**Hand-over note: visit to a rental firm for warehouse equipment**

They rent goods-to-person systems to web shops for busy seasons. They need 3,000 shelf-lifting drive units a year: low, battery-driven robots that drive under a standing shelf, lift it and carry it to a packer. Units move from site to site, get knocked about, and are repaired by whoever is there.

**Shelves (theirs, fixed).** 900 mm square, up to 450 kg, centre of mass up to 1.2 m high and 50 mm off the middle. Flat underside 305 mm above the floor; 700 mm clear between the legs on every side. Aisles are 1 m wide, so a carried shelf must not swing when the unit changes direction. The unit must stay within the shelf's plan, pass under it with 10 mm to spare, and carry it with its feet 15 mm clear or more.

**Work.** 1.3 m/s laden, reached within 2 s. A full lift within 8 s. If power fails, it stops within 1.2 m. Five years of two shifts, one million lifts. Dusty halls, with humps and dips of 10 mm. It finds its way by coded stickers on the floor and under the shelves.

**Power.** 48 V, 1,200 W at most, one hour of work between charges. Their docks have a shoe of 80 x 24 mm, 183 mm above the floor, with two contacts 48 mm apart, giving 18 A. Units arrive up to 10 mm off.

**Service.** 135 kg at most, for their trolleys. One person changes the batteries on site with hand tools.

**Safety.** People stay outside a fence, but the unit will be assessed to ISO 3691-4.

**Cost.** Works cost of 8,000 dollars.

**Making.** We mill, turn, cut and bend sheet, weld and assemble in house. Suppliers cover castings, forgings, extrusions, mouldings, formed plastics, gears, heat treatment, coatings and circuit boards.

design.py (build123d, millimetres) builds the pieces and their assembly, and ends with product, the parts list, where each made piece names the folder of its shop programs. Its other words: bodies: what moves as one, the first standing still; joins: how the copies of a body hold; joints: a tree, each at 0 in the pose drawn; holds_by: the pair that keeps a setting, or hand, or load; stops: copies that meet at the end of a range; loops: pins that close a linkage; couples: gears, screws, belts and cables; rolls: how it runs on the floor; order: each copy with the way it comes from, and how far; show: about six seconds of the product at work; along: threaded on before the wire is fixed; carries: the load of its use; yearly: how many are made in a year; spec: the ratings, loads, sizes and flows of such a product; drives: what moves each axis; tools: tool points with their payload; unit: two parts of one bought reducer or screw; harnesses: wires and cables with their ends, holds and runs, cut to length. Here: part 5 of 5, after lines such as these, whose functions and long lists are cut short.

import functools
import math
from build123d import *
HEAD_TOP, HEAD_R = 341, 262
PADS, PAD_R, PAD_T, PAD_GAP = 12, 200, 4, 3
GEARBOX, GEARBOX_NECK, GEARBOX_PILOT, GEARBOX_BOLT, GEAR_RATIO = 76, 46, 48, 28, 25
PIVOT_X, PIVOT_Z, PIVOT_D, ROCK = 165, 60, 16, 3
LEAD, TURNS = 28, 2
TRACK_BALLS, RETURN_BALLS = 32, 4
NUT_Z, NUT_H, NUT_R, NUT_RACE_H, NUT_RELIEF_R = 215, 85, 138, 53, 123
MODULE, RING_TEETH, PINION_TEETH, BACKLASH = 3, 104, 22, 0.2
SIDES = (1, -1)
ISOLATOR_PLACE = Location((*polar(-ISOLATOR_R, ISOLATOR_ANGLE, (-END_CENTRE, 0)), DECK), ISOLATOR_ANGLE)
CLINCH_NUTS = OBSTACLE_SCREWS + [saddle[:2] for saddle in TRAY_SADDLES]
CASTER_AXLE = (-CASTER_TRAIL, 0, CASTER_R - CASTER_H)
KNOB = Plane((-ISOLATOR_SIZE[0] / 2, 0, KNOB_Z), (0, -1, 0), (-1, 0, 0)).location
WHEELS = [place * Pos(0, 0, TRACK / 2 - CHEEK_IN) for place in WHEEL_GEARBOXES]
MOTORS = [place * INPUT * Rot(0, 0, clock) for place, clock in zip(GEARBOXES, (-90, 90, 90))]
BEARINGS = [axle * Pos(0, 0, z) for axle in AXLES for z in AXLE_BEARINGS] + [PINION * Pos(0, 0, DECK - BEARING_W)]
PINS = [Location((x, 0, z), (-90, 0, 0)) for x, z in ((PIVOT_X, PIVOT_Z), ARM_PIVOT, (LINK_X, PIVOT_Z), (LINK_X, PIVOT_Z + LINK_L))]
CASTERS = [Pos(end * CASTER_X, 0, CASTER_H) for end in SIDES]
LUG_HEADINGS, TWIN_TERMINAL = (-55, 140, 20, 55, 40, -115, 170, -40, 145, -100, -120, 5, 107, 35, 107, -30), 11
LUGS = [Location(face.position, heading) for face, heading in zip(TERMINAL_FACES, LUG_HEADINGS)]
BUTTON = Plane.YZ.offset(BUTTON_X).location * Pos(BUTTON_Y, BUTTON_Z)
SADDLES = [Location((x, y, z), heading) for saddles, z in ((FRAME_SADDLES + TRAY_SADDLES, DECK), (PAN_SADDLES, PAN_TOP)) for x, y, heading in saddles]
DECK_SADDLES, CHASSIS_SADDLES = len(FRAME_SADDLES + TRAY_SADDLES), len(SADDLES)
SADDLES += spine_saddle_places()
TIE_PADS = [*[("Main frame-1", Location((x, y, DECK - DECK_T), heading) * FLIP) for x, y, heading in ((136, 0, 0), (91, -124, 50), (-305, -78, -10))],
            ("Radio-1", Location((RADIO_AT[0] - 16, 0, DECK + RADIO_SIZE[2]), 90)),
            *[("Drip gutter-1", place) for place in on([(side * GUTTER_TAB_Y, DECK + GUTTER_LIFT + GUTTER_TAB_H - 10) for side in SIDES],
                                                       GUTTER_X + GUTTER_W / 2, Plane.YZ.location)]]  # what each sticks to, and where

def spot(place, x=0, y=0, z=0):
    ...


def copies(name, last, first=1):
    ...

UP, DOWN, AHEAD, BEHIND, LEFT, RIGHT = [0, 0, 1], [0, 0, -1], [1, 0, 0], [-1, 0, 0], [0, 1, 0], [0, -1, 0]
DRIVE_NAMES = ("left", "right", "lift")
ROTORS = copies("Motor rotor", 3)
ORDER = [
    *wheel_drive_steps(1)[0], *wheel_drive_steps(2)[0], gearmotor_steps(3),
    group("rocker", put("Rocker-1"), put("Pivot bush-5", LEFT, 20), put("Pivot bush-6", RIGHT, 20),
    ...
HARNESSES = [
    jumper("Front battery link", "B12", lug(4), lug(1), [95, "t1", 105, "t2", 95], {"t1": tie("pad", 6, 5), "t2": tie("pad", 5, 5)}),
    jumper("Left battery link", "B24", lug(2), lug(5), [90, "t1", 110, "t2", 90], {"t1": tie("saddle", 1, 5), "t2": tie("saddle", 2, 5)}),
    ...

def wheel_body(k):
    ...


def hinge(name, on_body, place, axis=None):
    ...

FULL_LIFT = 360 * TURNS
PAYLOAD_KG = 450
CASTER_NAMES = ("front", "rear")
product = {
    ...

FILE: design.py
    "bodies": {
        "chassis": ["Base pan-1", "Main frame-1"],
        "rocker": ["Rocker-1", "Caster stem-1", "Caster nut-1", *copies("Bearing outer ring", 4), *copies("Encoder screw", 4),
                   *copies("Motor screw", 8), *copies("Gearbox screw", 8), *copies("Brake screw", 6), "Pivot pin-1", "Pivot circlip-1", *copies("Pivot bush", 6, 5),
                   *[copy for name in ("Tie saddle", "Saddle screw") for copy in copies(name, len(SADDLES), CHASSIS_SADDLES + 1)],
                   *[copy for name in ("Gearbox case", "Motor stator", "Brake", "Encoder", "Lead holder", "Bearing cartridge", "Bearing circlip")
                     for copy in copies(name, 2)]],
        "caster arm": ["Caster arm-1", "Caster stem-2", "Caster nut-2", *copies("Pivot bush", 10, 7)],
        "link": [*copies("Link plate", 2), *copies("Link pin", 2), *copies("Pivot circlip", 4, 3)],
        "left wheel": wheel_body(1),
        "right wheel": wheel_body(2),
        "head": ["Lift nut-1", "Ring gear-1", "Ball return-1", "Top stop pin-1", "Bottom stop pin-1", "Head carrier-1", "Top ring-1", "Drum-1",
                 "Centre cover-1", *copies("Ball", TRACK_BALLS + RETURN_BALLS), *copies("Ring gear screw", 7), *copies("Return screw", 2),
                 *copies("Cover sleeve", 3), "Camera window-1", "Carrier dowel-1", *copies("Track wiper", 2), *copies("Wiper pin", 4),
                 *copies("Carrier screw", 8), *copies("Top ring screw", 8), *copies("Drum screw", 8), *copies("Grip pad", PADS), *copies("Cover screw", 3)],
        "pinion": ["Pinion shaft-1", "Lift pinion-1", "Gearbox output-3", "Bearing inner ring-5",
                   *copies("Drive key", 6, 5), *copies("End washer", 4, 3), *copies("End screw", 4, 3)],
        **{f"{name} rotor": [ROTORS[k - 1], f"Gearbox input-{k}", f"Encoder disc-{k}", f"Brake disc-{k}"] for k, name in enumerate(DRIVE_NAMES, 1)},
        **{f"{name} swivel": [f"Caster fork-{k}"] for k, name in enumerate(CASTER_NAMES, 1)},
        **{f"{name} caster": [f"Caster wheels-{k}"] for k, name in enumerate(CASTER_NAMES, 1)},
        "stop button": ["Emergency stop button head-1"],
        "isolator knob": ["Battery isolator knob-1"],
    },
    "joins": [
        *[[bush, "Main frame-1", "press"] for bush in copies("Pivot bush", 4) + ["Bearing outer ring-5"]],
        *[[bush, "Rocker-1", "press"] for bush in copies("Pivot bush", 6, 5)],
        *[[bush, "Caster arm-1", "press"] for bush in copies("Pivot bush", 10, 7)],
        ["Pivot pin-1", "Rocker-1", "press"], ["Pivot pin-2", "Main frame-1", "press"], *[[pin, "Link plate-1", "press"] for pin in copies("Link pin", 2)],
        *[[f"Bearing inner ring-{k}", f"Wheel axle-{(k + 1) // 2}", "press"] for k in range(1, 5)],
        ["Bearing inner ring-5", "Pinion shaft-1", "press"],
        *[[f"Encoder disc-{k}", rotor, "press"] for k, rotor in enumerate(ROTORS, 1)],
        *[[f"Wheel tread-{k}", f"Wheel hub-{k}", "overmould"] for k in (1, 2)],
        ["Carrier dowel-1", "Lift nut-1", "press"], ["Camera window-1", "Centre cover-1", "glue"],
        *[[f"Camera lens-{k}", f"Camera board-{k}", "glue"] for k in (1, 2)],
        *[[mat, "Base pan-1", "glue"] for mat in copies("Battery mat", 4)],
        *[[f"Strap foam-{k}", f"Battery strap-{k}", "glue"] for k in range(1, 9)],
        *[[nut, "Electronics tray-1", "press"] for nut in copies("Clinch nut", len(CLINCH_NUTS))],
        ["Thermal pad-1", "Electronics tray-1", "glue"],
        *[[grommet, "Camera plate-1", "snap"] for grommet in copies("Grommet", 2)],
        *[[f"Thermistor-{k}", f"Battery-{k}", "glue"] for k in (1, 2)],
        *[[f"Tie pad-{k}", host, "glue"] for k, (host, _) in enumerate(TIE_PADS, 1)],
        ["Top stop pin-1", "Lift nut-1", "press"], ["Bottom stop pin-1", "Head carrier-1", "press"],
        *[[pin, "Lift nut-1", "press"] for pin in copies("Wiper pin", 4)],
        *[[f"Terminal cover-{k}", f"Terminal screw-{k + (k >= TWIN_TERMINAL)}", "press"] for k in range(1, len(LUGS))],
        ["Twin terminal cover-1", f"Terminal screw-{TWIN_TERMINAL}", "press"],
        *[[pad, "Top ring-1", "glue"] for pad in copies("Grip pad", PADS)],
        ["Front bumper tube-1", "Front band-1", "glue"], ["Rear bumper tube-1", "Rear band-1", "glue"],
        *[[copy, "Front panel-1", "glue"] for copy in ("Left light lens-1", "Right light lens-1", "Sensor window-1")],
    ],
    "joints": [
        {"name": "lift", "type": "screw", "on": "chassis", "moves": "head", "at": [0, 0, NUT_Z + NUT_RACE_H / 2], "axis": UP, "pitch": LEAD,
         "range": [-FULL_LIFT, 0]},
        # Nothing drives or clamps the rocker: the floor sets it, and the weight keeps it there
        {"name": "suspension", "type": "hinge", "on": "chassis", "moves": "rocker", "at": [PIVOT_X, 0, PIVOT_Z], "axis": LEFT,
         "range": [-ROCK, ROCK], "holds_by": "load"},
        hinge("caster arm", "chassis", PINS[1]), hinge("link", "rocker", PINS[2]),
        hinge("left wheel", "rocker", WHEELS[0], LEFT), hinge("right wheel", "rocker", WHEELS[1], LEFT),
        hinge("left rotor", "rocker", MOTORS[0]), hinge("right rotor", "rocker", MOTORS[1]),
        hinge("pinion", "chassis", BEARINGS[4]), hinge("lift rotor", "chassis", MOTORS[2]),
        hinge("front swivel", "rocker", CASTERS[0]), hinge("rear swivel", "caster arm", CASTERS[1]),
        *[hinge(f"{name} caster", f"{name} swivel", place * Pos(*CASTER_AXLE), LEFT) for name, place in zip(CASTER_NAMES, CASTERS)],
        # The button latches when pushed and is twisted to let go
        {"name": "stop button", "type": "slide", "on": "chassis", "moves": "stop button", "at": spot(BUTTON), "axis": BEHIND, "range": [0, 4]},
        {**hinge("isolator knob", "chassis", ISOLATOR_PLACE * KNOB), "range": [0, 90]},
    ],
    "loops": [{"between": ["link", "caster arm"], "at": spot(PINS[3]), "axis": LEFT}],
    "stops": [
        {"joint": "lift", "at": 0, "between": ["Top stop pin-1", "Stop lug-1"]},
        {"joint": "lift", "at": -FULL_LIFT, "between": ["Bottom stop pin-1", "Stop lug-1"]},
        *[{"joint": "suspension", "at": side * ROCK, "between": ["Caster arm-1", "Main frame-1"]} for side in SIDES],
    ],
    "couples": [
        {"follows": "pinion", "drive": "lift", "ratio": -RING_TEETH / PINION_TEETH, "between": ["Lift pinion-1", "Ring gear-1"]},
        *[{"follows": f"{name} rotor", "drive": output, "ratio": sense * GEAR_RATIO, "between": [f"Gearbox input-{k}", f"Gearbox output-{k}"], "unit": True}
          for k, (name, output, sense) in enumerate(zip(DRIVE_NAMES, ("left wheel", "right wheel", "pinion"), (1, -1, 1)), 1)],
    ],
    # Wheels: 1.3 m/s is 124 rpm, 3100 at the motor. With a pod it speeds up and brakes at 0.8 m/s2 at most, 28 N m a wheel, and stands after 1.6 s.
    # Lift: 39 N m at 85 rpm on the pinion, then 4.7:1. A full pod asks 24 N m of the screw, and the brake holds 118.
    "drives": [
        *[{"joint": f"{name} wheel", "by": [f"Motor stator-{k}", ROTORS[k - 1]], "rated": 38, "peak": 60, "speed": 745, "brake": True}
          for k, name in enumerate(DRIVE_NAMES[:2], 1)],
        {"joint": "lift", "by": ["Motor stator-3", ROTORS[2]], "rated": 175, "peak": 230, "speed": 108, "brake": True},
    ],
    "tools": [{"on": "Top ring-1", "at": [0, 0, HEAD_TOP], "payload_kg": PAYLOAD_KG}],
    "carries": [{"on": copies("Grip pad", PADS), "newtons": round(9.81 * PAYLOAD_KG)}],
    "rolls": {"along": AHEAD, "wheels": [["left wheel", "Wheel tread-1"], ["right wheel", "Wheel tread-2"],
                                         ["front caster", "Caster wheels-1"], ["rear caster", "Caster wheels-2"]]},
    "harnesses": HARNESSES,
    "order": ORDER,
    "show": [
        {"light": True, "seconds": 0.3},
        {"move": {"lift": -FULL_LIFT}, "seconds": 2.5},
        {"move": {"roll": 500}, "seconds": 1.2},
        {"move": {"lift": 0}, "seconds": 2.5},
        {"move": {"roll": 0}, "seconds": 1.2},
    ],
    "spec": {"grams": 110000, "volts": 48, "watts": 1200, "run_hours": 1},
}
